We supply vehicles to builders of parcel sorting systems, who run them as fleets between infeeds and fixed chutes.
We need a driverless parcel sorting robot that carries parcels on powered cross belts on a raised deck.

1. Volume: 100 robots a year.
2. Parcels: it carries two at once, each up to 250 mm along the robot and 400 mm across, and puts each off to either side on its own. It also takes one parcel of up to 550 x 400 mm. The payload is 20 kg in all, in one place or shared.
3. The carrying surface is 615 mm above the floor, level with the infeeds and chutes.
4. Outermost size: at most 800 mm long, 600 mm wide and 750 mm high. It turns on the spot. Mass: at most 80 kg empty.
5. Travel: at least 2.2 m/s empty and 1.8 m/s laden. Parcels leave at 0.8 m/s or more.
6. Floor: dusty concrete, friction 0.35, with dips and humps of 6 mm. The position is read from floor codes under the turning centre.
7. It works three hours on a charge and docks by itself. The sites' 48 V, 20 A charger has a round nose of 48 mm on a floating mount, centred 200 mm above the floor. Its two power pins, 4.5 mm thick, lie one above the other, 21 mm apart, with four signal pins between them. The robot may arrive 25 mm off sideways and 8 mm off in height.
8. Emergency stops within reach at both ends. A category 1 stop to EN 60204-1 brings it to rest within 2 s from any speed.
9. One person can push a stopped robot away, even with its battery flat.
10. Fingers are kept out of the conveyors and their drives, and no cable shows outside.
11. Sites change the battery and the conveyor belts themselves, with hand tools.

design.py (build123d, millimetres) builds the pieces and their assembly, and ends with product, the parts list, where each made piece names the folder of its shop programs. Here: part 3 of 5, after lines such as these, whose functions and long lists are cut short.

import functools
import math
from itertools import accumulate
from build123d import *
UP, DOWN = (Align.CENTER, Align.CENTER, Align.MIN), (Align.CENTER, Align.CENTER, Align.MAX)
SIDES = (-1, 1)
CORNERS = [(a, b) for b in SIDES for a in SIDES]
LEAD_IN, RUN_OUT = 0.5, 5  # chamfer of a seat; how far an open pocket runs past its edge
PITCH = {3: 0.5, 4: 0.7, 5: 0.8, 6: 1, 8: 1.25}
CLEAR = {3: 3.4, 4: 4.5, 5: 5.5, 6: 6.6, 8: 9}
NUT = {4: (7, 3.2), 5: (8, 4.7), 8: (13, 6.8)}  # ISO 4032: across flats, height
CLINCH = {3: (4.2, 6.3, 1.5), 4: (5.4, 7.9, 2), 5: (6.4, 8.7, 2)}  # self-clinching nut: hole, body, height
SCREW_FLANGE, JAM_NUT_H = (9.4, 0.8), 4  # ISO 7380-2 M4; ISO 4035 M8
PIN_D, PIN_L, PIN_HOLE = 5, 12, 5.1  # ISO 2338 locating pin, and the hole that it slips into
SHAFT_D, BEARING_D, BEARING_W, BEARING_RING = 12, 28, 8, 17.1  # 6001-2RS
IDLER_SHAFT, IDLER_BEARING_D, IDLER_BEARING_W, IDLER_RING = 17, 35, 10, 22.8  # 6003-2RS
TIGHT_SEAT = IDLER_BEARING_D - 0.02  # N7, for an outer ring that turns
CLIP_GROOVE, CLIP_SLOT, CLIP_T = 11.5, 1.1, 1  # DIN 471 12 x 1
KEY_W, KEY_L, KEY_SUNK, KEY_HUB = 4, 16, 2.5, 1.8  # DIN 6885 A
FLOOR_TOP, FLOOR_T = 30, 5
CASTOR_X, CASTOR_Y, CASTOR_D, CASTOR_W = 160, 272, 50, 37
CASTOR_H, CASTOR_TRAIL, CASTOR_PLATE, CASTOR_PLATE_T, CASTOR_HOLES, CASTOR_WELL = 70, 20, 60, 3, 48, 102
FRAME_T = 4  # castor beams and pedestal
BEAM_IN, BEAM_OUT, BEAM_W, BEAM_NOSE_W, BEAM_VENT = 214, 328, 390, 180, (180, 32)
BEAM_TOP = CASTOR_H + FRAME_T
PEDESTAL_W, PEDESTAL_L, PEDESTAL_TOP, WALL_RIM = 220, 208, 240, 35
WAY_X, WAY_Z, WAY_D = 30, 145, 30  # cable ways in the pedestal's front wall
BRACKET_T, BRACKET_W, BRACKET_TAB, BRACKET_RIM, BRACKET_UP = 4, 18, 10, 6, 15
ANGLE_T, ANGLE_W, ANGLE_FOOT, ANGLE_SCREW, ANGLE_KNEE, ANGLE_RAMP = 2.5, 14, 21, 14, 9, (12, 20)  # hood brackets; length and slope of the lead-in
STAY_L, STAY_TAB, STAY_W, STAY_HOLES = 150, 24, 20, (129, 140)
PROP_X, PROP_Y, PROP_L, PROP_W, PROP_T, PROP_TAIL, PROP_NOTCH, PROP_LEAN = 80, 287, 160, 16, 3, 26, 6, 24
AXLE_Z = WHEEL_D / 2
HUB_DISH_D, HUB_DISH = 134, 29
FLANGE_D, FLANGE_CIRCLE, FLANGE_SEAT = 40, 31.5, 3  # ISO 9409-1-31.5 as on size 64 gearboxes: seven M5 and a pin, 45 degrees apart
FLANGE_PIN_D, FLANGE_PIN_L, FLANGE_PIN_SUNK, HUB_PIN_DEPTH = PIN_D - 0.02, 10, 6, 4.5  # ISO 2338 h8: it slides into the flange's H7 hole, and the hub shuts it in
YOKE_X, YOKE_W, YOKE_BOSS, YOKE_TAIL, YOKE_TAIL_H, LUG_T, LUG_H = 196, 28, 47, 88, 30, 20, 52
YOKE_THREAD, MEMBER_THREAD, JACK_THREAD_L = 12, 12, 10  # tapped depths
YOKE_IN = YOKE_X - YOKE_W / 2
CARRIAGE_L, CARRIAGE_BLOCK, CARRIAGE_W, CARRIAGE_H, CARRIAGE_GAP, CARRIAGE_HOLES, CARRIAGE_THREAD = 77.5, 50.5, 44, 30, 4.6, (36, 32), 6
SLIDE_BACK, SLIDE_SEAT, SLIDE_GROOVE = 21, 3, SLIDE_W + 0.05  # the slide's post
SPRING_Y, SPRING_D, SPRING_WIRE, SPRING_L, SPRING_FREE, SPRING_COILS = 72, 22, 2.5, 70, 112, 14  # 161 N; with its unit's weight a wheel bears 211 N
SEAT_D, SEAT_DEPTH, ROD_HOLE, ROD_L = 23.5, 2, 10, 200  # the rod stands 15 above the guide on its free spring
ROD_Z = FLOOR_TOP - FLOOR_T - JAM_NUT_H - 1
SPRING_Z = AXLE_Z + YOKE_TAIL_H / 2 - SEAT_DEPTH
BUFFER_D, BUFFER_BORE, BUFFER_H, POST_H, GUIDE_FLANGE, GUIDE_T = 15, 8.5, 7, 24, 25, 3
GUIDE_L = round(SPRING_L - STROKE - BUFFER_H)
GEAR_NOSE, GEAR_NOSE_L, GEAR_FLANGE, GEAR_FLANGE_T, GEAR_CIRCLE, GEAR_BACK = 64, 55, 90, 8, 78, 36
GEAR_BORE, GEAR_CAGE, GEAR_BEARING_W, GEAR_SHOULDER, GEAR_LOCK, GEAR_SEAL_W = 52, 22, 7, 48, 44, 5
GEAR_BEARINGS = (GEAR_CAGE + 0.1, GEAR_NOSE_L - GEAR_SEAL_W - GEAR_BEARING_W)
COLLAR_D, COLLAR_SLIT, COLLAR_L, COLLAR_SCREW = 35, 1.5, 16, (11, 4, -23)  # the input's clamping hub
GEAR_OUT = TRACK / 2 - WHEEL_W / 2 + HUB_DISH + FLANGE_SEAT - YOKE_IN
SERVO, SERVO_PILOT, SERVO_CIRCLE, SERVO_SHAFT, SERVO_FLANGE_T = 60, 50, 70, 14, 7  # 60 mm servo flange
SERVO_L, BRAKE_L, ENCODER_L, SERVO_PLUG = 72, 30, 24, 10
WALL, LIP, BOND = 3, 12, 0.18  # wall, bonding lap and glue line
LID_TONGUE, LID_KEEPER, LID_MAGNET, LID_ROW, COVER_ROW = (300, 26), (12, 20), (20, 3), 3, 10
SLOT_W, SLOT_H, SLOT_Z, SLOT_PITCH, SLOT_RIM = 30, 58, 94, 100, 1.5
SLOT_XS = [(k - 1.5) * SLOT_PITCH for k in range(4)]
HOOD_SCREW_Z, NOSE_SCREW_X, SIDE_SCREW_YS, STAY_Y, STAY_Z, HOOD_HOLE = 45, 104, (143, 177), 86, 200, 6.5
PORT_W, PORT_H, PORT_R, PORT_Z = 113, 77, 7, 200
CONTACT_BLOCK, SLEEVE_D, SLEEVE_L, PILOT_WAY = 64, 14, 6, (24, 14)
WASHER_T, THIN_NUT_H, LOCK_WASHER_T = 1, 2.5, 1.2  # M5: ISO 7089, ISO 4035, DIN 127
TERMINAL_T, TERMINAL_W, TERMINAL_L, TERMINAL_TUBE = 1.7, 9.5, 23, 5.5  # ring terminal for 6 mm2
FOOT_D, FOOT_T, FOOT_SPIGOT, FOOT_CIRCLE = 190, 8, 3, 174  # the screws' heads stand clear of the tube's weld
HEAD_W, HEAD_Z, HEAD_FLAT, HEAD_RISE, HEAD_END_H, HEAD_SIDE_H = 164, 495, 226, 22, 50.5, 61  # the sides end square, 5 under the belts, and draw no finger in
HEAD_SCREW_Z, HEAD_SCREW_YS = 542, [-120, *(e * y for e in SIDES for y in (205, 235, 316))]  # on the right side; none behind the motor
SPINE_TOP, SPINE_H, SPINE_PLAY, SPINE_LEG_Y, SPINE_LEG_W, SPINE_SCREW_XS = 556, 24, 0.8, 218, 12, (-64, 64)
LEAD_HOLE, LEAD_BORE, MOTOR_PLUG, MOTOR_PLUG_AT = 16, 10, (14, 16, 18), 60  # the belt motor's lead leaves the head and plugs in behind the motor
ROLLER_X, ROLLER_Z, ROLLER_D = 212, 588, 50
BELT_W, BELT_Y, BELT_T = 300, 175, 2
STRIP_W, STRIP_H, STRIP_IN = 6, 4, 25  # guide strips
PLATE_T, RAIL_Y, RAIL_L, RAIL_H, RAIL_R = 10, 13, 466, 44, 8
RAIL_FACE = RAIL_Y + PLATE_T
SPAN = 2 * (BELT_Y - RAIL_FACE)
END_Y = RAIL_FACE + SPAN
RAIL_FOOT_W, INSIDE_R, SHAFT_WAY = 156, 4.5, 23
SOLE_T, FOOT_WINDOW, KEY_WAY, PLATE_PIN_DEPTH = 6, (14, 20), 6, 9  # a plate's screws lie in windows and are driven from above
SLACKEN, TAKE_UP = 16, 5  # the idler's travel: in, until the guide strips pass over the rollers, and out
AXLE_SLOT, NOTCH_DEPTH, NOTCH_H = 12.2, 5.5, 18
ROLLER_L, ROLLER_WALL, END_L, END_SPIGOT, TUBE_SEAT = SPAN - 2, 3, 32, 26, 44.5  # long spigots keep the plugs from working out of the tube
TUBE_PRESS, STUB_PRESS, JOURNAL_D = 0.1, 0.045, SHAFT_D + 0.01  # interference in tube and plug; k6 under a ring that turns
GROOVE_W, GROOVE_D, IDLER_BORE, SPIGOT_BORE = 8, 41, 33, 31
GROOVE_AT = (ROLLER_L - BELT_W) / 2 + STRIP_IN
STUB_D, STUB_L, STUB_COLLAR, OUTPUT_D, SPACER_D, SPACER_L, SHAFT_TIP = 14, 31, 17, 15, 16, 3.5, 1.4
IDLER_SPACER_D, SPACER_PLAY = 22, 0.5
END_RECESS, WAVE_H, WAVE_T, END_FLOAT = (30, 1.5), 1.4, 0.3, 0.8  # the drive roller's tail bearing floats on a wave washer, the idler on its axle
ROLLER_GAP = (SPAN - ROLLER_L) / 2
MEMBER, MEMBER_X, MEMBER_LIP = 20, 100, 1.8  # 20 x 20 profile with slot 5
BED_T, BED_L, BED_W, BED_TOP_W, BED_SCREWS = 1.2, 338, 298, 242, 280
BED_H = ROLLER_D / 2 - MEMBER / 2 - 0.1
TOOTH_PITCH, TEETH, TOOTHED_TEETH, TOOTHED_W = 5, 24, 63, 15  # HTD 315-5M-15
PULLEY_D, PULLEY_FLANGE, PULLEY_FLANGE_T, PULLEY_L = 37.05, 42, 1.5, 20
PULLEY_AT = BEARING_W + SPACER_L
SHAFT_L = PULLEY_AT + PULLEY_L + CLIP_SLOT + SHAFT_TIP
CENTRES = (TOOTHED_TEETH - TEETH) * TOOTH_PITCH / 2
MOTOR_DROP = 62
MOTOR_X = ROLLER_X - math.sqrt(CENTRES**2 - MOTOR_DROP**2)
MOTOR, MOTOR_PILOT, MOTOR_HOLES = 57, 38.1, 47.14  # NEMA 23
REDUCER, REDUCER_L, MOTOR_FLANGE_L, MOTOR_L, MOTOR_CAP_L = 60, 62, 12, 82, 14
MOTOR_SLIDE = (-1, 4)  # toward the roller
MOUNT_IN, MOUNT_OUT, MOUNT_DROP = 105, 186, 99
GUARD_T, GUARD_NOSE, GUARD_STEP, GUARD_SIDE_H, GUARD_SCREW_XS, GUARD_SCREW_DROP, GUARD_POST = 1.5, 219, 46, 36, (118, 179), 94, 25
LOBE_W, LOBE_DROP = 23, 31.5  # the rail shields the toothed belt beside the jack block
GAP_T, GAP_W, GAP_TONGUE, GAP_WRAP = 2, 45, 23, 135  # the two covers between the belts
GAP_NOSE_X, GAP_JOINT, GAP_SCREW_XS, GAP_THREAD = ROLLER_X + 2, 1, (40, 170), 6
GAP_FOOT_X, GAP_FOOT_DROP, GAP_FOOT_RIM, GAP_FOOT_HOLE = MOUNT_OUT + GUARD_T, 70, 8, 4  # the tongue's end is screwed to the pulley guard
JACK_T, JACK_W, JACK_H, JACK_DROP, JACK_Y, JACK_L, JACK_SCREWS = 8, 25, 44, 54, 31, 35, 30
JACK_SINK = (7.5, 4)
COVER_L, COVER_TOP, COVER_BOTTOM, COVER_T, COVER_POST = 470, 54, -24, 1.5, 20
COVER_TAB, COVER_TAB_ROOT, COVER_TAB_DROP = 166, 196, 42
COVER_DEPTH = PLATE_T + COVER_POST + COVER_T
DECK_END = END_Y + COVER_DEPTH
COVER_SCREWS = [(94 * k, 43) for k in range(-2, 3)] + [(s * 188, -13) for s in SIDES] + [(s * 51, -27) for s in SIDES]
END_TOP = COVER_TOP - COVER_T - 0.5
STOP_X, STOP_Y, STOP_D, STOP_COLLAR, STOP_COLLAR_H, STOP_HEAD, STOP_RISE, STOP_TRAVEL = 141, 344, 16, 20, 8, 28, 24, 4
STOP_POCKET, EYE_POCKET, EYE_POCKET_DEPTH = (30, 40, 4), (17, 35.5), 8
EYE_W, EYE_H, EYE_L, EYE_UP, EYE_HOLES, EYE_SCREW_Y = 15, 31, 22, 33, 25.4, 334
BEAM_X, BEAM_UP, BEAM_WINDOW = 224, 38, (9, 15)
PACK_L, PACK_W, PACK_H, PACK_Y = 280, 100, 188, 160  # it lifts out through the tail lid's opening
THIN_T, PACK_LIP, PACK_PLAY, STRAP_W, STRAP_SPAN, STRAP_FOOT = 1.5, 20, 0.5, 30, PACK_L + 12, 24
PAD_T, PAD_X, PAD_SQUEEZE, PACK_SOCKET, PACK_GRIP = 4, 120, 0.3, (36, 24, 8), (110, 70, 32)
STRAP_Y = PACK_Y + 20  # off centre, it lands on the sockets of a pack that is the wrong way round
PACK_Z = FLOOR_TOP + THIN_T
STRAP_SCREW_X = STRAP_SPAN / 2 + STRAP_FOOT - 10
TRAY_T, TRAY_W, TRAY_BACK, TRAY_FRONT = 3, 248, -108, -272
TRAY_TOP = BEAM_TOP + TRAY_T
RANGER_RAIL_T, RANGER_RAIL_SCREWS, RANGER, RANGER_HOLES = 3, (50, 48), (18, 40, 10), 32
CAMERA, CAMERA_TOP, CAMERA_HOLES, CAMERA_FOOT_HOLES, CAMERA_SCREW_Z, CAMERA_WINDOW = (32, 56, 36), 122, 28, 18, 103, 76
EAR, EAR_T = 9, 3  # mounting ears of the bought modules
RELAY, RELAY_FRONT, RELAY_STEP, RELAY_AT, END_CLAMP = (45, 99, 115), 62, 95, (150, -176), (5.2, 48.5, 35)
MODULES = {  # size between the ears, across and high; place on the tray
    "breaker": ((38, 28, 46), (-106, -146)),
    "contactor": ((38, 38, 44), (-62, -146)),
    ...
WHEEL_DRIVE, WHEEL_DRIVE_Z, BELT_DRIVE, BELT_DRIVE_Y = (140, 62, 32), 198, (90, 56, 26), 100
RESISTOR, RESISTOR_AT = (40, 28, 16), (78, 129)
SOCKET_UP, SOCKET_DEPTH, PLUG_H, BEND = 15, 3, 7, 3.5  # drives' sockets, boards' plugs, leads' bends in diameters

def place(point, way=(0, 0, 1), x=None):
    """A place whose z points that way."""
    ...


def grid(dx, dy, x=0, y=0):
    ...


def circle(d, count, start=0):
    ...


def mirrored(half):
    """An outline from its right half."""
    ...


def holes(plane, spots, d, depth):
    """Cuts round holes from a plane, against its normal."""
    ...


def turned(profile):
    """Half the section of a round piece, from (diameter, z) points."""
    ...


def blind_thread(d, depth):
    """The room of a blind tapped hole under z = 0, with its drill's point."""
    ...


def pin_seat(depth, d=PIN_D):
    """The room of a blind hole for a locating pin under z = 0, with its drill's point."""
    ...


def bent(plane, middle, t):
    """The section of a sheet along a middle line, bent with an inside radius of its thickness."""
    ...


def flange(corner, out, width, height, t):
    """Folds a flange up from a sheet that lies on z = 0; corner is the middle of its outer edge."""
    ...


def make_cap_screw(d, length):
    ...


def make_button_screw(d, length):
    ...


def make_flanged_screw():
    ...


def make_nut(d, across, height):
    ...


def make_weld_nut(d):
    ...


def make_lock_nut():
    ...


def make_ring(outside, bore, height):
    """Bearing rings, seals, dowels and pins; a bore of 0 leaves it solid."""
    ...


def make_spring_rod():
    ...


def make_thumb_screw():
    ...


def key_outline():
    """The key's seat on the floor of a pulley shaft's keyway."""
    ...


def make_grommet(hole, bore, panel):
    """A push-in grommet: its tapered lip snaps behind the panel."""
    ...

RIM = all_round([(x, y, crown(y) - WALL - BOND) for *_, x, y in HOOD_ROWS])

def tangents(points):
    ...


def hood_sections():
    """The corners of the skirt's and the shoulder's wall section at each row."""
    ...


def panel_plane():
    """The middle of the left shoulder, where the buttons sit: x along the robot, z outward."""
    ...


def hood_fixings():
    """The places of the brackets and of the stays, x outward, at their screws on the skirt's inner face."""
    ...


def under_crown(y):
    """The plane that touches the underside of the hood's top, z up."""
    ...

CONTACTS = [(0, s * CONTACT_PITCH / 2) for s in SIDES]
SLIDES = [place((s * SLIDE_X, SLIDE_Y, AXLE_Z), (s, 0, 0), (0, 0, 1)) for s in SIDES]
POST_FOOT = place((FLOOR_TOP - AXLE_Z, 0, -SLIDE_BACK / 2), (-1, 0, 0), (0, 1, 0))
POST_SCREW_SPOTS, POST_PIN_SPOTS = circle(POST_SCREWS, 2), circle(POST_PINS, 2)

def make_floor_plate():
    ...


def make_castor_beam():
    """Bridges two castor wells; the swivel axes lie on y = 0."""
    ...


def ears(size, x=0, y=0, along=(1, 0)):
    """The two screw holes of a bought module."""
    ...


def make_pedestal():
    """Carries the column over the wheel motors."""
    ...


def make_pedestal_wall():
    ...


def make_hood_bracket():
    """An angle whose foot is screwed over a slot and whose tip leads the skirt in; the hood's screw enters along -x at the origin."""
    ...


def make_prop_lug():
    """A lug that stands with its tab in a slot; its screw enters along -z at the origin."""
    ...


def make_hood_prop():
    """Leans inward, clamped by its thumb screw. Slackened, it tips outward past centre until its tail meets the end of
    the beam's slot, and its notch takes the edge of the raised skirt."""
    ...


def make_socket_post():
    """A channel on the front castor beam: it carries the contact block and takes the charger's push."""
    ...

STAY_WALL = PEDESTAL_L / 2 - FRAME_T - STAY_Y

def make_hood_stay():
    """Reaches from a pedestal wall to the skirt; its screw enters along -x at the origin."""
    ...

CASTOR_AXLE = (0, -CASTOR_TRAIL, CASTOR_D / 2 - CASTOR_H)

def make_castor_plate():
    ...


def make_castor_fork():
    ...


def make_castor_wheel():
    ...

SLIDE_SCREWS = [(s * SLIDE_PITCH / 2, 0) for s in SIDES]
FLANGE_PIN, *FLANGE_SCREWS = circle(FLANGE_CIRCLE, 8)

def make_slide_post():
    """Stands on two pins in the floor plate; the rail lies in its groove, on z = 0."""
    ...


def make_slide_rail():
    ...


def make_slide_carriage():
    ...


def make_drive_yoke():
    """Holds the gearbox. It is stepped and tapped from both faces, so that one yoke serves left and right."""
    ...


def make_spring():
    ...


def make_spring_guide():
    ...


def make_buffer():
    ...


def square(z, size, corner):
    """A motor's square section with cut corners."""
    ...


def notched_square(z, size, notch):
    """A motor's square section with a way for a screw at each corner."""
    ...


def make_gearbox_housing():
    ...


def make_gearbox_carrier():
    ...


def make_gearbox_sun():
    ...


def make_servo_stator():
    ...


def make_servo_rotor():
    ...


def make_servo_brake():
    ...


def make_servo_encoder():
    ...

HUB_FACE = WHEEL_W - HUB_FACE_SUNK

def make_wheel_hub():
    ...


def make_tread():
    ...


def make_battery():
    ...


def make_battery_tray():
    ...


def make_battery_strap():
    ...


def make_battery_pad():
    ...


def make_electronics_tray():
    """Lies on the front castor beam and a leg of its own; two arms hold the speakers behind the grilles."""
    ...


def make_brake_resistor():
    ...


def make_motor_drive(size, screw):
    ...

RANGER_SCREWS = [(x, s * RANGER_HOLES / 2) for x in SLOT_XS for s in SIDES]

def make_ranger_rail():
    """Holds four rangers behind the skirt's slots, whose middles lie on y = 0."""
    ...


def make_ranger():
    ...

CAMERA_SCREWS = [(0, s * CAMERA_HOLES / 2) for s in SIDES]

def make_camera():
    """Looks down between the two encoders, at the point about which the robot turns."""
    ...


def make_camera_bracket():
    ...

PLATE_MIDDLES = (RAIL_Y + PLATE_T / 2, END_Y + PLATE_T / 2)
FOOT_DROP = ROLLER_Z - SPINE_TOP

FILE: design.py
MEMBERS = [(s * MEMBER_X, 0) for s in SIDES]
MOTOR_SLOT_AT, MOTOR_SLOT_L = (-MOTOR_X - sum(MOTOR_SLIDE) / 2, -MOTOR_DROP), MOTOR_SLIDE[1] - MOTOR_SLIDE[0]
GUARD_SCREWS = [(-x, -GUARD_SCREW_DROP) for x in GUARD_SCREW_XS]
JACK_DROPS = [JACK_DROP + s * JACK_SCREWS / 2 for s in SIDES]


def plate_outline(top, corner, mount):
    """A roller plate with its foot, the notch for the tension screw's head and, on the inner rail, the motor's mount."""
    with BuildSketch() as outline:
        with Locations((0, -RAIL_H / 2)):
            RectangleRounded(RAIL_L, top + RAIL_H / 2, corner, align=(Align.CENTER, Align.MIN))
        Rectangle(RAIL_FOOT_W, FOOT_DROP, align=(Align.CENTER, Align.MAX))
        if mount:
            with Locations((-MOUNT_IN, 0)):
                RectangleRounded(MOUNT_OUT - MOUNT_IN, MOUNT_DROP, 2, align=Align.MAX)
            with Locations((LOBE_W - GUARD_NOSE, 0)):
                RectangleRounded(LOBE_W, LOBE_DROP, 2, align=Align.MAX)
        fillet(outline.vertices().filter_by(lambda v: abs(v.Y + RAIL_H / 2) < 0.01 and abs(v.X) < GUARD_NOSE + 1), INSIDE_R)
        with Locations((RAIL_L / 2, 0)):
            RectangleRounded(2 * NOTCH_DEPTH, NOTCH_H, INSIDE_R, mode=Mode.SUBTRACT)
    return outline.sketch


def axle_slot():
    with BuildSketch() as slot:
        with Locations((ROLLER_X + (TAKE_UP - SLACKEN) / 2, 0)):
            SlotCenterToCenter(SLACKEN + TAKE_UP, AXLE_SLOT)
    return slot.sketch


def foot_windows():
    with BuildSketch() as windows:
        with Locations(*[(x, SOLE_T - FOOT_DROP) for x in SPINE_SCREW_XS]):
            RectangleRounded(*FOOT_WINDOW, 2.5, align=(Align.CENTER, Align.MIN))
    return windows.sketch


def roller_plate(outline, belt_side):
    """What rail and end plate share; belt_side is the face that looks at the belt."""
    with BuildPart() as plate:
        extrude(outline, amount=PLATE_T)
        extrude(axle_slot(), amount=PLATE_T, mode=Mode.SUBTRACT)
        with Locations(place((-ROLLER_X, 0, belt_side), (0, 0, 1 if belt_side else -1))):
            CounterBoreHole(SHAFT_WAY / 2, BEARING_D / 2, BEARING_W, PLATE_T)
            Cone(BEARING_D / 2, BEARING_D / 2 + LEAD_IN, LEAD_IN, align=DOWN, mode=Mode.SUBTRACT)
        holes(Plane.XY.offset(PLATE_T), MEMBERS, CLEAR[5], PLATE_T)
        holes(Plane.YZ.offset(RAIL_L / 2), [(0, PLATE_T / 2)], CLEAR[5], RAIL_L / 2 - ROLLER_X)
        extrude(foot_windows(), amount=PLATE_T, mode=Mode.SUBTRACT)
        for start, d, depth in ((END_TOP, KEY_WAY, END_TOP + FOOT_DROP - SOLE_T - 1), (SOLE_T - FOOT_DROP, CLEAR[5], SOLE_T)):
            holes(Plane.ZX.offset(start), [(PLATE_T / 2, x) for x in SPINE_SCREW_XS], d, depth)
        with Locations(place((0, -FOOT_DROP, PLATE_T / 2), (0, -1, 0))):
            add(pin_seat(PLATE_PIN_DEPTH), mode=Mode.SUBTRACT)
    return plate.part


def motor_slots():
    with BuildSketch() as slots:
        with Locations(MOTOR_SLOT_AT):
            SlotCenterToCenter(MOTOR_SLOT_L, MOTOR_PILOT + 0.2)
            with GridLocations(MOTOR_HOLES, MOTOR_HOLES, 2, 2):
                SlotCenterToCenter(MOTOR_SLOT_L, CLEAR[5])
    return slots.sketch


@functools.cache
def make_inner_rail():
    with BuildPart() as rail:
        add(roller_plate(plate_outline(RAIL_H / 2, RAIL_R, mount=True), PLATE_T))
        extrude(motor_slots(), amount=PLATE_T, mode=Mode.SUBTRACT)
        holes(Plane.XY.offset(PLATE_T), GUARD_SCREWS, 3, PLATE_T)
        with Locations(*[place((-MOUNT_OUT, -drop, PLATE_T / 2), (-1, 0, 0)) for drop in JACK_DROPS]):
            add(blind_thread(4, JACK_THREAD_L), mode=Mode.SUBTRACT)
        with Locations(*[place((s * x, RAIL_H / 2, PLATE_T / 2), (0, 1, 0)) for x in GAP_SCREW_XS for s in SIDES]):
            add(blind_thread(3, GAP_THREAD), mode=Mode.SUBTRACT)
    return rail.part


def beam_windows():
    with BuildSketch() as windows:
        with Locations(*[(s * BEAM_X, BEAM_UP) for s in SIDES]):
            RectangleRounded(*BEAM_WINDOW, 2.5)
    return windows.sketch


def eye_pockets():
    with BuildSketch() as pockets:
        with Locations(*[(s * (RAIL_L + RUN_OUT - EYE_POCKET[0]) / 2, END_TOP + (RUN_OUT - EYE_POCKET[1]) / 2) for s in SIDES]):
            RectangleRounded(EYE_POCKET[0] + RUN_OUT, EYE_POCKET[1] + RUN_OUT, 2.5)
    return pockets.sketch


def stop_pocket():
    with BuildSketch() as pocket:
        with Locations((STOP_X, END_TOP + (RUN_OUT - STOP_POCKET[1]) / 2)):
            RectangleRounded(STOP_POCKET[0], STOP_POCKET[1] + RUN_OUT, INSIDE_R)
    return pocket.sketch


@functools.cache
def make_end_plate():
    outer = Plane.XY.offset(PLATE_T)
    with BuildPart() as plate:
        add(roller_plate(plate_outline(END_TOP, 2, mount=False), 0))
        extrude(beam_windows(), amount=PLATE_T, mode=Mode.SUBTRACT)
        extrude(outer * eye_pockets(), amount=-EYE_POCKET_DEPTH, mode=Mode.SUBTRACT)
        extrude(outer * stop_pocket(), amount=-STOP_POCKET[2], mode=Mode.SUBTRACT)
        holes(outer, COVER_SCREWS, 4, PLATE_T)
    return plate.part

@functools.cache
def make_end_cover():
    """Its face lies on z = 0, its flanges rise toward the belt; seen so, the stop button is at -x."""
    x, top, bottom = COVER_L / 2 - 2 * COVER_T, COVER_TOP - 2 * COVER_T, COVER_BOTTOM + 2 * COVER_T
    root, relief = COVER_TAB_ROOT / 2, COVER_T
    with BuildPart() as cover:
        with BuildSketch():
            tab = [(COVER_TAB / 2, -COVER_TAB_DROP), (root, COVER_BOTTOM), (root, bottom + relief), (root + relief, bottom + relief), (root + relief, bottom)]
            Polygon(*mirrored([*tab, (x - relief, bottom), (x, bottom + relief), (x, top - relief), (x - relief, top)]), align=None)
        extrude(amount=COVER_T)
        flange((0, COVER_TOP, 0), (0, 1, 0), 2 * (x - relief), COVER_DEPTH, COVER_T)
        for s in SIDES:
            flange((s * COVER_L / 2, (top + bottom) / 2, 0), (s, 0, 0), top - bottom - 2 * relief, COVER_DEPTH, COVER_T)
            flange((s * (x + root) / 2, COVER_BOTTOM, 0), (0, -1, 0), x - root - 2 * relief, COVER_DEPTH, COVER_T)
        holes(Plane.XY.offset(COVER_T), COVER_SCREWS, CLEAR[4], COVER_T)
        holes(Plane.ZX.offset(COVER_TOP), [(DECK_END - STOP_Y, -STOP_X)], STOP_D + 0.2, COVER_T)
        holes(Plane.YZ.offset(COVER_L / 2), [(EYE_UP + s * EYE_HOLES / 2, DECK_END - EYE_SCREW_Y) for s in SIDES], CLEAR[3], COVER_L)
        holes(Plane.YZ.offset(COVER_T - COVER_L / 2), [(0, DECK_END - PLATE_MIDDLES[1])], KEY_WAY, COVER_T)  # the key's way to the tension screw
    return cover.part


@functools.cache
def make_pulley_guard():
    """Closes the motor's pulley from the middle gap, from below and from both sides."""
    side, bottom, zone = MOUNT_OUT + GUARD_T, MOUNT_DROP + GUARD_T, 2 * GUARD_T
    x, back, y, top = zone - side, -MOUNT_IN - zone, zone - bottom, -RAIL_H / 2 - 1
    with BuildPart() as guard:
        with BuildSketch():
            nose = [(-GUARD_NOSE, top), (-GUARD_NOSE, -GUARD_STEP), (x + GUARD_T, -GUARD_STEP), (x + GUARD_T, y + GUARD_T + GUARD_SIDE_H), (x, y + GUARD_T + GUARD_SIDE_H)]
            Polygon((back - GUARD_T, y), (back, y + GUARD_T), (back, top), *nose, (x, y + GUARD_T), (x + GUARD_T, y), align=None)
        extrude(amount=GUARD_T)
        flange(((x + back) / 2, -bottom, 0), (0, -1, 0), back - x - 2 * GUARD_T, GUARD_POST, GUARD_T)
        flange((-side, y + GUARD_T + GUARD_SIDE_H / 2, 0), (-1, 0, 0), GUARD_SIDE_H, GUARD_POST, GUARD_T)
        flange((-MOUNT_IN, (y + GUARD_T + top) / 2, 0), (1, 0, 0), top - y - GUARD_T, GUARD_POST, GUARD_T)
        with Locations((-MOUNT_IN, top + RAIL_H, GUARD_POST)):  # this flange reaches up between the rails
            Box(GUARD_T, RAIL_H, GUARD_POST - zone - GUARD_T, align=Align.MAX)
        holes(Plane.XY.offset(GUARD_T), GUARD_SCREWS, CLEAR[3], GUARD_T)
        holes(Plane.YZ.offset(-MOUNT_OUT), [(-GAP_FOOT_DROP, GUARD_POST + GUARD_T - RAIL_Y)], CLINCH[3][0], GUARD_T)
    return guard.part


GAP_SCREWS = [(x, s * PLATE_MIDDLES[0]) for x in GAP_SCREW_XS for s in SIDES]


def gap_outline(tip):
    """The gap cover's flat top, or its whole blank."""
    start = (Align.MIN, Align.CENTER)
    with BuildSketch() as outline:
        with Locations((GAP_JOINT / 2, 0)):
            RectangleRounded(GAP_NOSE_X - 2 * GAP_T, GAP_W, 3, align=start)
            Rectangle(tip - GAP_JOINT / 2, GAP_TONGUE, align=start)
        with Locations(*GAP_SCREWS):
            Circle(CLEAR[3] / 2, mode=Mode.SUBTRACT)
    return outline.sketch


GAP_SLANT = Vector(1, 0).rotate(Axis.Z, -GAP_WRAP)
GAP_CHIN = Vector(GAP_NOSE_X, 0) + GAP_SLANT.rotate(Axis.Z, 90) * ((RAIL_H + GAP_T) / 2)
GAP_KNEE = GAP_CHIN + GAP_SLANT * ((GAP_FOOT_X + GAP_T / 2 - GAP_CHIN.X) / GAP_SLANT.X)


@functools.cache
def make_gap_cover():
    """Lies on both inner rails, below the belts' tops; its tongue wraps a roller's pulley and keeps fingers out."""
    with BuildPart() as cover:
        with BuildSketch(Plane.XZ):
            with BuildLine():
                inner, outer = [CenterArc((GAP_NOSE_X, 0), RAIL_H / 2 + out, 90, -GAP_WRAP) for out in (0, GAP_T)]
                Line(inner @ 0, outer @ 0)
                Line(inner @ 1, outer @ 1)
            make_face()
        extrude(amount=GAP_TONGUE / 2, both=True)
        extrude(bent(Plane.XZ, [GAP_CHIN, GAP_KNEE, (GAP_KNEE.X, -GAP_FOOT_DROP - GAP_FOOT_RIM)], GAP_T), amount=GAP_TONGUE / 2, both=True)
        holes(Plane.YZ.offset(GAP_FOOT_X + GAP_T), [(0, -GAP_FOOT_DROP)], GAP_FOOT_HOLE, GAP_T)
        extrude(Plane.XY.offset(RAIL_H / 2) * gap_outline(GAP_NOSE_X), amount=GAP_T)
    return cover.part


JACK_HOLES = [(PLATE_T / 2, JACK_DROP - drop) for drop in JACK_DROPS]
JACK_THREAD = (JACK_Y - RAIL_Y, JACK_DROP - MOTOR_DROP)


@functools.cache
def make_jack_block():
    """Sits on the edge of the motor's mount; its screw pushes the gearbox along the slots."""
    with BuildPart() as block:
        with BuildSketch():
            RectangleRounded(JACK_W, JACK_H, 2, align=(Align.MIN, Align.CENTER))
        extrude(amount=JACK_T)
        with Locations(*[(x, y, JACK_T) for x, y in JACK_HOLES]):
            CounterBoreHole(CLEAR[4] / 2, JACK_SINK[0] / 2, JACK_SINK[1], JACK_T)
        holes(Plane.XY.offset(JACK_T), [JACK_THREAD], 4, JACK_T)
    return block.part


def member_section():
    """The corners of a 20 x 20 profile with four T-slots."""
    half, lip = MEMBER / 2, MEMBER / 2 - MEMBER_LIP
    side = mirrored([(half - 1, half), (2.6, half), (2.6, lip), (5.5, lip), (5.5, 6.8), (2.6, 3.9)])
    return [(x * c - y * s, x * s + y * c) for c, s in ((1, 0), (0, 1), (-1, 0), (0, -1)) for x, y in side]


@functools.cache
def make_crossmember():
    with BuildPart() as member:
        with BuildSketch():
            Polygon(*member_section(), align=None)
            Circle((5 - PITCH[5]) / 2, mode=Mode.SUBTRACT)
        extrude(amount=SPAN)
        for z in (MEMBER_THREAD, SPAN):
            holes(Plane.XY.offset(z), [(0, 0)], 5, MEMBER_THREAD)
    return member.part


@functools.cache
def make_slot_nut():
    with BuildPart() as nut:
        with BuildSketch(Plane.XZ):
            Polygon(*mirrored([(2.7, -3.7), (4, -2.4), (4, 0), (2.4, 0), (2.4, 0.8)]), align=None)
        extrude(amount=5.75, both=True)
        Hole(2)
    return nut.part


@functools.cache
def make_slider_bed():
    """A hat section: the belt slides on its top, and the guide strips run along its sides."""
    y, half = (BED_TOP_W - BED_T) / 2, BED_T / 2
    with BuildPart() as bed:
        extrude(bent(Plane.YZ, mirrored([(BED_W / 2, half), (y, half), (y, BED_H - half)]), BED_T), amount=BED_L / 2, both=True)
        holes(Plane.XY.offset(BED_T), grid(2 * MEMBER_X, BED_SCREWS), CLEAR[4], BED_T)
    return bed.part


TUBE_L = ROLLER_L - 2 * END_L
TUBE_MOUTH = [(TUBE_SEAT + 1, 0), (TUBE_SEAT, LEAD_IN), (TUBE_SEAT, END_SPIGOT + 1), (ROLLER_D - 2 * ROLLER_WALL, END_SPIGOT + 1)]


@functools.cache
def make_roller_tube():
    with BuildPart() as tube:
        revolve(turned([(ROLLER_D, 0), *TUBE_MOUTH, *((d, TUBE_L - z) for d, z in reversed(TUBE_MOUTH)), (ROLLER_D, TUBE_L)]), Axis.Z)
    return tube.part


END_PROFILE = [(ROLLER_D - 1, 0), (ROLLER_D, LEAD_IN), (ROLLER_D, END_L), (TUBE_SEAT + TUBE_PRESS, END_L), (TUBE_SEAT + TUBE_PRESS, END_L + END_SPIGOT - 1), (TUBE_SEAT - 1, END_L + END_SPIGOT)]
IDLER_SEAT = IDLER_BEARING_W + SPACER_L + END_FLOAT / 2 - ROLLER_GAP
DRIVE_END_BORE = [(END_RECESS[0], 0), END_RECESS, (STUB_D + 1, END_RECESS[1]), (STUB_D, END_RECESS[1] + LEAD_IN), (STUB_D, END_L), (SPIGOT_BORE, END_L), (SPIGOT_BORE, END_L + END_SPIGOT)]
IDLER_END_BORE = [(IDLER_BEARING_D + 1, 0), (TIGHT_SEAT, LEAD_IN), (TIGHT_SEAT, IDLER_SEAT), (IDLER_BORE, IDLER_SEAT), (IDLER_BORE, END_L + END_SPIGOT)]


def roller_end(bore):
    with BuildPart() as end:
        revolve(turned(END_PROFILE + bore[::-1]), Axis.Z)
        with Locations((0, 0, GROOVE_AT - GROOVE_W / 2)):
            add(make_ring(ROLLER_D + 2, GROOVE_D, GROOVE_W), mode=Mode.SUBTRACT)
    return end.part


@functools.cache
def make_drive_end():
    return roller_end(DRIVE_END_BORE)


@functools.cache
def make_idler_end():
    return roller_end(IDLER_END_BORE)


DRIVE_COLLAR = ROLLER_GAP + END_RECESS[1]
TAIL_COLLAR = DRIVE_COLLAR - WAVE_H


def stub_profile(length, collar=DRIVE_COLLAR):
    """A stub shaft about its bearing's shoulder: pressed into the roller up to its collar below, journal above."""
    seat = STUB_D + STUB_PRESS
    return [(STUB_D - 1, -STUB_L), (seat, 1.5 - STUB_L), (seat, -collar), (STUB_COLLAR, -collar), (STUB_COLLAR, 0), (JOURNAL_D, 0), (JOURNAL_D, length - LEAD_IN), (SHAFT_D - 1, length)]


def pulley_shaft(profile):
    """A round piece whose end takes a pulley, with keyway and circlip groove."""
    with BuildPart() as shaft:
        revolve(turned(profile), Axis.Z)
        with Locations((0, 0, PULLEY_AT + PULLEY_L)):
            add(make_ring(STUB_D, CLIP_GROOVE, CLIP_SLOT), mode=Mode.SUBTRACT)
        extrude(key_outline(), amount=KEY_W, mode=Mode.SUBTRACT)
    return shaft.part


@functools.cache
def make_drive_stub():
    return pulley_shaft([(0, -STUB_L), *stub_profile(SHAFT_L), (0, SHAFT_L)])


@functools.cache
def make_tail_stub():
    with BuildPart() as stub:
        revolve(turned([(0, -STUB_L), *stub_profile(BEARING_W + 1, TAIL_COLLAR), (0, BEARING_W + 1)]), Axis.Z)
    return stub.part


AXLE_D, AXLE_L, AXLE_NECK = IDLER_SHAFT - 0.01, SPAN + 2 * PLATE_T, PLATE_T + 0.5  # g6 under the standing rings
AXLE_END = [(SHAFT_D - 1, 0), (SHAFT_D, LEAD_IN), (SHAFT_D, AXLE_NECK), (AXLE_D - 1, AXLE_NECK), (AXLE_D, AXLE_NECK + LEAD_IN)]


@functools.cache
def make_idler_axle():
    """Its necks slide in the plates' slots. The belt's 720 N on each bearing tilt the inner rings by 6 minutes of arc."""
    with BuildPart() as axle:
        revolve(turned([(0, 0), *AXLE_END, *((d, AXLE_L - z) for d, z in reversed(AXLE_END)), (0, AXLE_L)]), Axis.Z)
        holes(Plane.YZ.offset(SHAFT_D), [(0, PLATE_T / 2), (0, AXLE_L - PLATE_T / 2)], 5, 2 * SHAFT_D)
    return axle.part


@functools.cache
def make_spacer():
    with BuildPart() as spacer:
        Cylinder(SPACER_D / 2, SPACER_L, align=UP)
        Hole(AXLE_SLOT / 2)
    return spacer.part


@functools.cache
def make_idler_spacer():
    with BuildPart() as spacer:
        Cylinder(IDLER_SPACER_D / 2, SPACER_L, align=UP)
        Hole((IDLER_SHAFT + SPACER_PLAY) / 2)
    return spacer.part


@functools.cache
def make_conveyor_belt():
    with BuildPart() as belt:
        strips = [(s * (BELT_W / 2 - STRIP_IN), STRIP_W, -STRIP_H) for s in SIDES]
        for z, width, inside in [(0, BELT_W, 0), *strips]:
            with BuildSketch(Plane.XY.offset(z)):
                SlotCenterToCenter(2 * ROLLER_X, ROLLER_D + 2 * BELT_T)
                SlotCenterToCenter(2 * ROLLER_X, ROLLER_D + 2 * inside, mode=Mode.SUBTRACT)
            extrude(amount=width / 2, both=True)
    return belt.part


@functools.cache
def make_pulley():
    with BuildSketch() as groove:  # HTD 5M
        Polygon((0.3, 1.625), (-2.16, 1.525), (-2.16, -1.525), (0.3, -1.625), align=None)
        fillet(groove.vertices().sort_by(Axis.X)[:2], 1.48)
    with BuildPart() as pulley:
        with BuildSketch():
            Circle(PULLEY_D / 2)
            with PolarLocations(PULLEY_D / 2, TEETH):
                add(groove.sketch, mode=Mode.SUBTRACT)
        extrude(amount=PULLEY_L)
        with Locations((0, 0, 0), (0, 0, PULLEY_L - PULLEY_FLANGE_T)):
            Cylinder(PULLEY_FLANGE / 2, PULLEY_FLANGE_T, align=UP)
        Hole(SHAFT_D / 2)
        Box(SHAFT_D / 2 + KEY_HUB, KEY_W, PULLEY_L, align=(Align.MIN, Align.CENTER, Align.MIN), mode=Mode.SUBTRACT)
    return pulley.part


@functools.cache
def make_toothed_belt():
    """Round two equal pulleys, at the origin and at x = CENTRES."""
    r, back, land = TEETH * TOOTH_PITCH / (2 * math.pi), 1.17, 0.57
    tooth = mirrored([(-1.8, 0), (-1.44, 0.97), (-1.07, 1.61), (-0.58, 1.94)])  # HTD 5M: along, deep

    def inside(s, deep):
        lower, s = divmod(s, CENTRES + math.pi * r)
        turn, radius = max(s - CENTRES, 0) / r, r - land - deep
        x, y = min(s, CENTRES) + radius * math.sin(turn), radius * math.cos(turn)
        return (CENTRES - x, -y) if lower else (x, y)

    with BuildPart() as belt:
        with BuildSketch():
            with Locations((CENTRES / 2, 0)):
                SlotCenterToCenter(CENTRES, 2 * (r + back))
            Polygon(*[inside((k + 0.5) * TOOTH_PITCH + u, deep) for k in range(TOOTHED_TEETH) for u, deep in tooth][::-1], align=None, mode=Mode.SUBTRACT)
        extrude(amount=TOOTHED_W / 2, both=True)
    return belt.part


@functools.cache
def make_belt_gearbox():
    with BuildPart() as gearbox:
        extrude(square(0, REDUCER, 3), amount=-REDUCER_L)
        Cylinder(MOTOR_PILOT / 2, 3, align=UP)
        holes(Plane.XY, grid(MOTOR_HOLES, MOTOR_HOLES), 5, 12)
        holes(Plane.XY.offset(10 - REDUCER_L), grid(MOTOR_HOLES, MOTOR_HOLES), 4, 10)
        holes(Plane.XY.offset(-24), [(0, 0)], 46, REDUCER_L)
        Hole(OUTPUT_D / 2 + 0.05)
    return gearbox.part


@functools.cache
def make_belt_gearbox_output():
    carrier = [(0, -32), (8.2, -32), (8.2, -52), (44, -52), (44, -24.1), (OUTPUT_D, -24.1)]
    return pulley_shaft([*carrier, (OUTPUT_D, PULLEY_AT), (JOURNAL_D, PULLEY_AT), *stub_profile(SHAFT_L)[-2:], (0, SHAFT_L)])


@functools.cache
def make_belt_motor_flange():
    with BuildPart() as front:
        extrude(square(0, MOTOR, 3), amount=-MOTOR_FLANGE_L)
        holes(Plane.XY, grid(MOTOR_HOLES, MOTOR_HOLES), CLEAR[4], MOTOR_FLANGE_L)
        Hole(4.05)
    return front.part


@functools.cache
def make_belt_motor_stator():
    with BuildPart() as stator:
        extrude(notched_square(0, MOTOR, 9), amount=-MOTOR_L)
        with Locations((MOTOR / 2, 0, -MOTOR_PLUG_AT)):  # keyed elbow socket
            Box(*MOTOR_PLUG, align=(Align.MIN, Align.CENTER, Align.MAX))
        Hole(15)
    return stator.part


@functools.cache
def make_belt_motor_cap():
    with BuildPart() as cap:
        extrude(notched_square(0, MOTOR, 9), amount=-MOTOR_CAP_L)
        chamfer(cap.edges().group_by(Axis.Z)[0], 1)
        Hole(4.05)
        holes(Plane.XY.offset(3 - MOTOR_CAP_L), [(0, 0)], 11, 3)
    return cap.part


@functools.cache
def make_belt_motor_rotor():
    nose, tail = MOTOR_FLANGE_L + 29, 1 - MOTOR_L - MOTOR_CAP_L
    with BuildPart() as rotor:
        revolve(turned([(0, nose), (8, nose), (8, -0.1), (29, -0.1), (29, 0.1 - MOTOR_L), (8, 0.1 - MOTOR_L), (8, tail), (0, tail)]), Axis.Z)
    return rotor.part


@functools.cache
def make_light_barrier():
    """Emitter or receiver, looking along z; its two screws enter along x at z = 0."""
    with BuildPart() as eye:
        with Locations((0, 0, 4.5)):
            Box(EYE_W, EYE_H, EYE_L, align=DOWN)
        holes(Plane.YZ.offset(EYE_W / 2), [(s * EYE_HOLES / 2, 0) for s in SIDES], 3, EYE_W)
    return eye.part


@functools.cache
def make_stop_body():
    with BuildPart() as body:
        revolve(turned([(0, -9.5), (STOP_D, -9.5), (STOP_D, 0), (STOP_COLLAR, 0), (STOP_COLLAR, STOP_COLLAR_H), (13.2, STOP_COLLAR_H), (13.2, -STOP_TRAVEL), (0, -STOP_TRAVEL)]), Axis.Z)
    return body.part


@functools.cache
def make_stop_head():
    under = STOP_COLLAR_H + STOP_TRAVEL
    with BuildPart() as head:
        revolve(turned([(0, 0), (13, 0), (13, under), (STOP_HEAD - 7, under), (STOP_HEAD - 5, under + 4), (STOP_HEAD, under + 5), (STOP_HEAD, STOP_RISE), (0, STOP_RISE)]), Axis.Z)
        fillet(head.edges().group_by(Axis.Z)[-1], 3)
    return head.part


@functools.cache
def make_stop_contacts():
    with BuildPart() as contacts:
        with Locations((0, 0, -9.5)):
            Box(18, 18, 18.5, align=DOWN)
        with Locations(*[(x, y, -28) for x, y in grid(9, 10)]):
            Box(2.8, 0.5, 6, align=DOWN)
    return contacts.part


# Assembly

PLACES = {}


def placed(name, piece, places):
    PLACES[name] = places
    return [at * piece for at in places]


def on(frames, spots=((0, 0),), z=0, turn=(0, 0, 0)):
    """Places at the same spots of each frame."""
    return [frame * Location((x, y, z), turn) for frame in frames for x, y in spots]


def copies(*names, share=0, of=1):
    """The copies of these pieces; with of, only those of one side, end or corner."""
    return [f"{name}-{k + 1}" for name in names for count in [len(PLACES[name]) // of] for k in range(share * count, (share + 1) * count)]


def fit(name, travel, share=0, of=1, way=(0, 0, 1), unit=()):
    """Steps that bring a piece's copies in from a way in their own coordinates, with the other pieces of their unit."""
    steps = {}
    for copy in copies(name, share=share, of=of):
        k = int(copy.rpartition("-")[2]) - 1
        at = PLACES[name][k]
        towards = tuple(round(c, 4) for c in (at * Pos(way)).position - at.position)
        steps.setdefault(towards, []).extend([copy, *copies(*unit, share=k, of=len(PLACES[name]))])
    return [{"put": put, **({"from": list(towards), "travel": travel} if travel else {})} for towards, put in steps.items()]


def group(name, steps, **way_in):
    return [{"group": name, "steps": steps}, {"put": [f"@{name}"], **way_in}]


def joined(how, name, other):
    """Joins each copy of a piece to the copy of another that it sits on."""
    mine, others = copies(name), copies(other)
    return [[copy, others[k * len(others) // len(mine)], how] for k, copy in enumerate(mine)]


def made(name, material, finish, **more):
    return {name: {"folder": name.lower().replace(" ", "_"), "material": material, "finish": finish, **more}}


def bought(name, grams, finish, material="steel", **more):
    return {"bought": name, "grams": grams, "finish": finish, "material": material, **more}


def threads(d, spots, start, end, male=False, pitch=None):
    return [{"male": male, "d": d, "pitch": pitch or PITCH[d], "from": [x, y, start], "to": [x, y, end]} for x, y in spots]


def joint(name, carrier, at, kind="hinge", way=(0, 0, 1), **more):
    """A joint along a place's z, which moves the body of its own name."""
    return {"name": name, "type": kind, "on": carrier, "moves": name, "at": [round(c, 3) for c in at.position], "axis": [round(c, 4) for c in (at * Pos(way)).position - at.position], **more}


def cable(d, *corners, finish="black rubber", start="frame"):
    """A lead along these corners, each bent round; the body named start carries it through its first bend."""
    points = [Vector(p) for p in corners]
    ways = [(b - a).normalized() for a, b in zip(points, points[1:])]
    marks = [(points[0], ways[0])]
    for corner, before, after in zip(points[1:], ways, ways[1:]):
        reach = BEND * d * math.tan(math.radians(before.get_angle(after)) / 2)
        marks += [(corner - before * reach, before), (corner + after * reach, after)]
    marks.append((points[-1], ways[-1]))
    return {"d": d, "finish": finish, "through": [[start if k < 3 else "frame", [round(c, 2) for c in p], [round(c, 3) for c in way]] for k, (p, way) in enumerate(marks)]}


def rise(terminal, z, dx=0, dy=0):
    """A lead's end on a terminal, and the corner straight above or below it."""
    x, y, top = terminal
    return [(x + dx, y + dy, top), (x + dx, y + dy, z)]


def drop(terminal, z, dx=0, dy=0):
    return rise(terminal, z, dx, dy)[::-1]


if __name__ == "__main__":
    FLIP, WORLD, MIDDLE = (180, 0, 0), [Location()], [(0, 0)]
    ends = [Location(), Rot(0, 0, 180)]
    floor = [Pos(0, 0, FLOOR_TOP)]
    front_wall = [place((0, -PEDESTAL_L / 2, 0), (0, -1, 0), (1, 0, 0))]
    nose = [place((0, TRAY_FRONT, 0), (0, -1, 0), (1, 0, 0))]
    funnel = on(nose, [(0, PORT_Z)])
    washers, thin_nuts, terminals, lock_washers, terminal_nuts = (on(funnel, CONTACTS, -z, FLIP) for z in accumulate((SLEEVE_L, WASHER_T, THIN_NUT_H, TERMINAL_T, LOCK_WASHER_T)))
    castors = on(WORLD, grid(2 * CASTOR_X, 2 * CASTOR_Y), CASTOR_H)
    castor_wheels = [at * place(CASTOR_AXLE, (1, 0, 0)) for at in castors]
    post_feet = [at * POST_FOOT for at in SLIDES]
    prop_lugs = [end * place((-PROP_X, -PROP_Y, BEAM_TOP + BRACKET_UP), (1, 0, 0), (0, 1, 0)) for end in ends]
    axles = [place((s * YOKE_IN, 0, AXLE_Z), (s, 0, 0), (0, s, 0)) for s in SIDES]
    servos, wheels = on(axles, z=-GEAR_BACK), on(axles, z=GEAR_OUT - HUB_DISH - FLANGE_SEAT)
    rods = on(WORLD, [(s * YOKE_X, SPRING_Y) for s in SIDES])
    camera = [Pos(0, 0, CAMERA_TOP)]
    rails = [end * place((0, -BEAM_OUT, SLOT_Z), (0, -1, 0), (1, 0, 0)) for end in ends]
    module = {name: on(WORLD, [at], TRAY_TOP, (0, 0, 90)) for name, (_, at) in MODULES.items()}
    din_rail = on(WORLD, [RELAY_AT], TRAY_TOP)
    knob = on(module["release switch"], z=MODULES["release switch"][0][2])
    wheel_drive, resistor = on(front_wall, [(0, WHEEL_DRIVE_Z)]), on(front_wall, [RESISTOR_AT])

    brackets, stays = hood_fixings()
    ledge = hood_sections()[1][3]
    magnet_rows = [s * k for k in (LID_ROW, COVER_ROW, len(RIM) // 2 - COVER_ROW, len(RIM) // 2 - LID_ROW) for s in SIDES]
    catches = [place(ledge[k], up, tangents(RIM)[k].cross(-up)) for k in magnet_rows for up in [under_crown(ledge[k].Y).z_dir]]
    panel = [panel_plane().offset(BOND).location]

    head = [Pos(0, 0, HEAD_Z)]
    head_sides = [place((s * HEAD_W / 2, 0, 0), (s, 0, 0), (0, s, 0)) for s in SIDES]
    head_screws = [(y, HEAD_SCREW_Z) for y in HEAD_SCREW_YS]
    deck = [end * place((0, 0, ROLLER_Z), (0, -1, 0), (1, 0, 0)) for end in ends]
    drivers, idlers = on(deck, [(-ROLLER_X, 0)]), on(deck, [(ROLLER_X, 0)])
    both_ends = lambda rollers, gap: [at * end for at in rollers for end in (Pos(0, 0, RAIL_FACE + gap), Location((0, 0, END_Y - gap), FLIP))]
    drive_rings = [at * Pos(0, 0, WAVE_H * (k % 2)) for k, at in enumerate(both_ends(drivers, -BEARING_W))]
    slant = Rot(0, 0, 180 + math.degrees(math.asin(MOTOR_DROP / CENTRES)))
    motors = on(deck, [(-MOTOR_X, -MOTOR_DROP)], RAIL_FACE, FLIP)
    outputs = [at * slant * Rot(0, 0, 180 / TEETH) for at in motors]
    stubs = [at * slant for at in on(drivers, z=RAIL_FACE, turn=FLIP)]
    shafts = [at for pair in zip(outputs, stubs) for at in pair]
    jacks = [at * place((-MOUNT_OUT, -JACK_DROP, RAIL_Y), (-1, 0, 0), (0, 0, 1)) for at in deck]
    gap_feet = [end * place((GAP_FOOT_X, 0, ROLLER_Z - GAP_FOOT_DROP), (1, 0, 0)) for end in ends]
    beds = on(ends, [(0, -BELT_Y)], ROLLER_Z + MEMBER / 2)
    stops = on(ends, [(STOP_X, -STOP_Y)], ROLLER_Z + COVER_TOP)
    eyes = [on([at], [(s * (COVER_L / 2 - COVER_T - EYE_W / 2), EYE_UP) for s in SIDES], EYE_SCREW_Y, FLIP) for at in deck]
    eye_screws = [at * place((s * COVER_L / 2, EYE_UP + e * EYE_HOLES / 2, EYE_SCREW_Y), (s, 0, 0)) for at in deck for s, e in CORNERS]
    inner_ring, outer_ring = make_ring(BEARING_RING, SHAFT_D, BEARING_W), make_ring(BEARING_D, BEARING_RING + 0.1, BEARING_W)
    pin = make_ring(PIN_D, 0, PIN_L)

    assembly = Compound(children=[
        *placed("Floor plate", make_floor_plate(), floor),  # Floor plate
        *placed("Castor beam", make_castor_beam(), on(ends, [(0, -CASTOR_Y)], FLOOR_TOP)),  # Castor beam
        *placed("Pedestal", make_pedestal(), floor),  # Pedestal
        *placed("Pedestal wall", make_pedestal_wall(), [place((0, PEDESTAL_L / 2, FLOOR_TOP), (0, -1, 0), (1, 0, 0))]),  # Pedestal wall
        *placed("Weld nut", make_weld_nut(8), on(WORLD, circle(FOOT_CIRCLE, 6), PEDESTAL_TOP - FRAME_T, FLIP)),  # Weld nut
        *placed("Hood bracket", make_hood_bracket(), brackets),  # Hood bracket
        *placed("Hood stay", make_hood_stay(), stays),  # Hood stay
        *placed("Floor screw", make_flanged_screw(), on(brackets, [(-ANGLE_SCREW, 0)], FLOOR_TOP - FLOOR_T - HOOD_SCREW_Z, FLIP)),  # Floor screw
        *placed("Stay screw", make_flanged_screw(), [at * place((-along, STAY_WALL - BRACKET_T, 0), (0, -1, 0)) for at in stays for along in STAY_HOLES]),  # Stay screw
        *placed("Socket post", make_socket_post(), WORLD),  # Socket post
        *placed("Prop lug", make_prop_lug(), prop_lugs),  # Prop lug
        *placed("Hood prop", make_hood_prop(), on(prop_lugs, turn=(0, 0, -PROP_LEAN))),  # Hood prop

        *placed("Thumb screw", make_thumb_screw(), on(prop_lugs, z=PROP_T)),  # Thumb screw
        *placed("Battery tray", make_battery_tray(), on(floor, [(0, PACK_Y)])),  # Battery tray
        *placed("Pedestal grommet", make_grommet(WAY_D, WAY_D - 6, FRAME_T), on(front_wall, [(s * WAY_X, WAY_Z) for s in SIDES])),  # Pedestal grommet
        *placed("Castor plate", make_castor_plate(), castors),  # Castor plate
        *placed("Castor fork", make_castor_fork(), castors),  # Castor fork
        *placed("Castor wheel", make_castor_wheel(), castor_wheels),  # Castor wheel
        *placed("Castor nut", make_weld_nut(6), on(castors, grid(CASTOR_HOLES, CASTOR_HOLES), FRAME_T, (0, 0, 90))),  # Castor nut
        *placed("Castor screw", make_button_screw(6, 12), on(castors, grid(CASTOR_HOLES, CASTOR_HOLES), -CASTOR_PLATE_T, FLIP)),  # Castor screw
        *placed("Post pin", pin, on(post_feet, POST_PIN_SPOTS, FLOOR_T, FLIP)),  # Post pin
        *placed("Slide post", make_slide_post(), SLIDES),  # Slide post
        *placed("Post screw", make_button_screw(8, 20), on(post_feet, POST_SCREW_SPOTS, FLOOR_T)),  # Post screw
        *placed("Slide rail", make_slide_rail(), SLIDES),  # Slide rail
        *placed("Slide carriage", make_slide_carriage(), SLIDES),  # Slide carriage
        *placed("Slide screw", make_cap_screw(6, 30), on(SLIDES, SLIDE_SCREWS, -SLIDE_BACK, FLIP)),  # Slide screw
        *placed("Drive yoke", make_drive_yoke(), on(WORLD, [(s * YOKE_X, 0) for s in SIDES], AXLE_Z)),  # Drive yoke
        *placed("Yoke screw", make_cap_screw(5, 25), on(SLIDES, grid(*CARRIAGE_HOLES), CARRIAGE_H + LUG_T)),  # Yoke screw
        *placed("Spring rod", make_spring_rod(), on(rods, z=ROD_Z + ROD_L)),  # Spring rod
        *placed("Jam nut", make_nut(8, NUT[8][0], JAM_NUT_H), on(rods, z=FLOOR_TOP - FLOOR_T, turn=FLIP)),  # Jam nut
        *placed("Droop post", make_nut(8, NUT[8][0], POST_H), on(rods, z=FLOOR_TOP)),  # Droop post
        *placed("Droop buffer", make_buffer(), on(rods, z=FLOOR_TOP + POST_H)),  # Droop buffer
        *placed("Wheel spring", make_spring(), on(rods, z=SPRING_Z)),  # Wheel spring
        *placed("Spring guide", make_spring_guide(), on(rods, z=SPRING_Z + SPRING_L)),  # Spring guide
        *placed("Bump buffer", make_buffer(), on(rods, z=SPRING_Z + SPRING_L - GUIDE_L, turn=FLIP)),  # Bump buffer
        *placed("Preload nut", make_lock_nut(), on(rods, z=SPRING_Z + SPRING_L + GUIDE_T)),  # Preload nut
        *placed("Gearbox housing", make_gearbox_housing(), axles),  # Gearbox housing
        *placed("Gearbox bearing", make_ring(GEAR_BORE, FLANGE_D + 0.04, GEAR_BEARING_W), [at * Pos(0, 0, z) for at in axles for z in GEAR_BEARINGS]),  # Gearbox bearing
        *placed("Gearbox seal", make_ring(GEAR_BORE, GEAR_LOCK, GEAR_SEAL_W), on(axles, z=GEAR_NOSE_L - GEAR_SEAL_W)),  # Gearbox seal
        *placed("Gearbox carrier", make_gearbox_carrier(), axles),  # Gearbox carrier
        *placed("Gearbox sun", make_gearbox_sun(), axles),  # Gearbox sun
        *placed("Clamping screw", make_cap_screw(4, 12), [at * place(COLLAR_SCREW, (0, 1, 0)) for at in axles]),  # Clamping screw
        *placed("Gearbox screw", make_cap_screw(5, 16), on(axles, circle(GEAR_CIRCLE, 4), -GEAR_FLANGE_T, FLIP)),  # Gearbox screw
        *placed("Servo stator", make_servo_stator(), servos),  # Servo stator
        *placed("Servo rotor", make_servo_rotor(), servos),  # Servo rotor
        *placed("Servo brake", make_servo_brake(), on(servos, z=-SERVO_L)),  # Servo brake
        *placed("Servo encoder", make_servo_encoder(), on(servos, z=-SERVO_L - BRAKE_L)),  # Servo encoder
        *placed("Servo screw", make_cap_screw(5, 16), on(servos, circle(SERVO_CIRCLE, 4, 45), -SERVO_FLANGE_T, FLIP)),  # Servo screw
        *placed("Wheel pin", make_ring(FLANGE_PIN_D, 0, FLANGE_PIN_L), on(axles, [FLANGE_PIN], GEAR_OUT - FLANGE_PIN_SUNK)),  # Wheel pin
        *placed("Wheel hub", make_wheel_hub(), wheels),  # Wheel hub
        *placed("Tread", make_tread(), wheels),  # Tread
        *placed("Wheel screw", make_button_screw(5, 16), on(wheels, FLANGE_SCREWS, HUB_FACE)),  # Wheel screw
        *placed("Battery", make_battery(), [Pos(0, PACK_Y, PACK_Z)]),  # Battery
        *placed("Battery pad", make_battery_pad(), on(WORLD, [(s * PAD_X, STRAP_Y) for s in SIDES], PACK_Z + PACK_H - PAD_SQUEEZE * PAD_T)),  # Battery pad
        *placed("Battery strap", make_battery_strap(), on(floor, [(0, STRAP_Y)])),  # Battery strap
        *placed("Strap screw", make_button_screw(6, 8), on(floor, [(s * STRAP_SCREW_X, STRAP_Y) for s in SIDES], THIN_T)),  # Strap screw
        *placed("Floor camera", make_camera(), camera),  # Floor camera
        *placed("Camera bracket", make_camera_bracket(), camera),  # Camera bracket
        *placed("Camera screw", make_button_screw(4, 8), on(camera, CAMERA_SCREWS, BRACKET_T)),  # Camera screw
        *placed("Bracket screw", make_button_screw(4, 8), on(front_wall, [(s * CAMERA_FOOT_HOLES / 2, CAMERA_SCREW_Z) for s in SIDES])),  # Bracket screw
        *placed("Ranger rail", make_ranger_rail(), rails),  # Ranger rail
        *placed("Ranger", make_ranger(), on(rails, [(x, 0) for x in SLOT_XS], RANGER_RAIL_T)),  # Ranger
        *placed("Ranger screw", make_button_screw(3, 6), on(rails, RANGER_SCREWS, RANGER_RAIL_T + 2)),  # Ranger screw
        *placed("Rail screw", make_button_screw(4, 8), on(rails, [(s * RANGER_RAIL_SCREWS[0], RANGER_RAIL_SCREWS[1] - SLOT_Z) for s in SIDES], RANGER_RAIL_T)),  # Rail screw
        *placed("Wheel drive", make_motor_drive(WHEEL_DRIVE, 4), wheel_drive),  # Wheel drive
        *placed("Wheel drive screw", make_cap_screw(4, 8), on(wheel_drive, ears(WHEEL_DRIVE), EAR_T)),  # Wheel drive screw
        *placed("Brake resistor", make_brake_resistor(), resistor),  # Brake resistor
        *placed("Resistor screw", make_cap_screw(4, 8), on(resistor, ears(RESISTOR), EAR_T)),  # Resistor screw
        *placed("Electronics tray", make_electronics_tray(), WORLD),  # Electronics tray
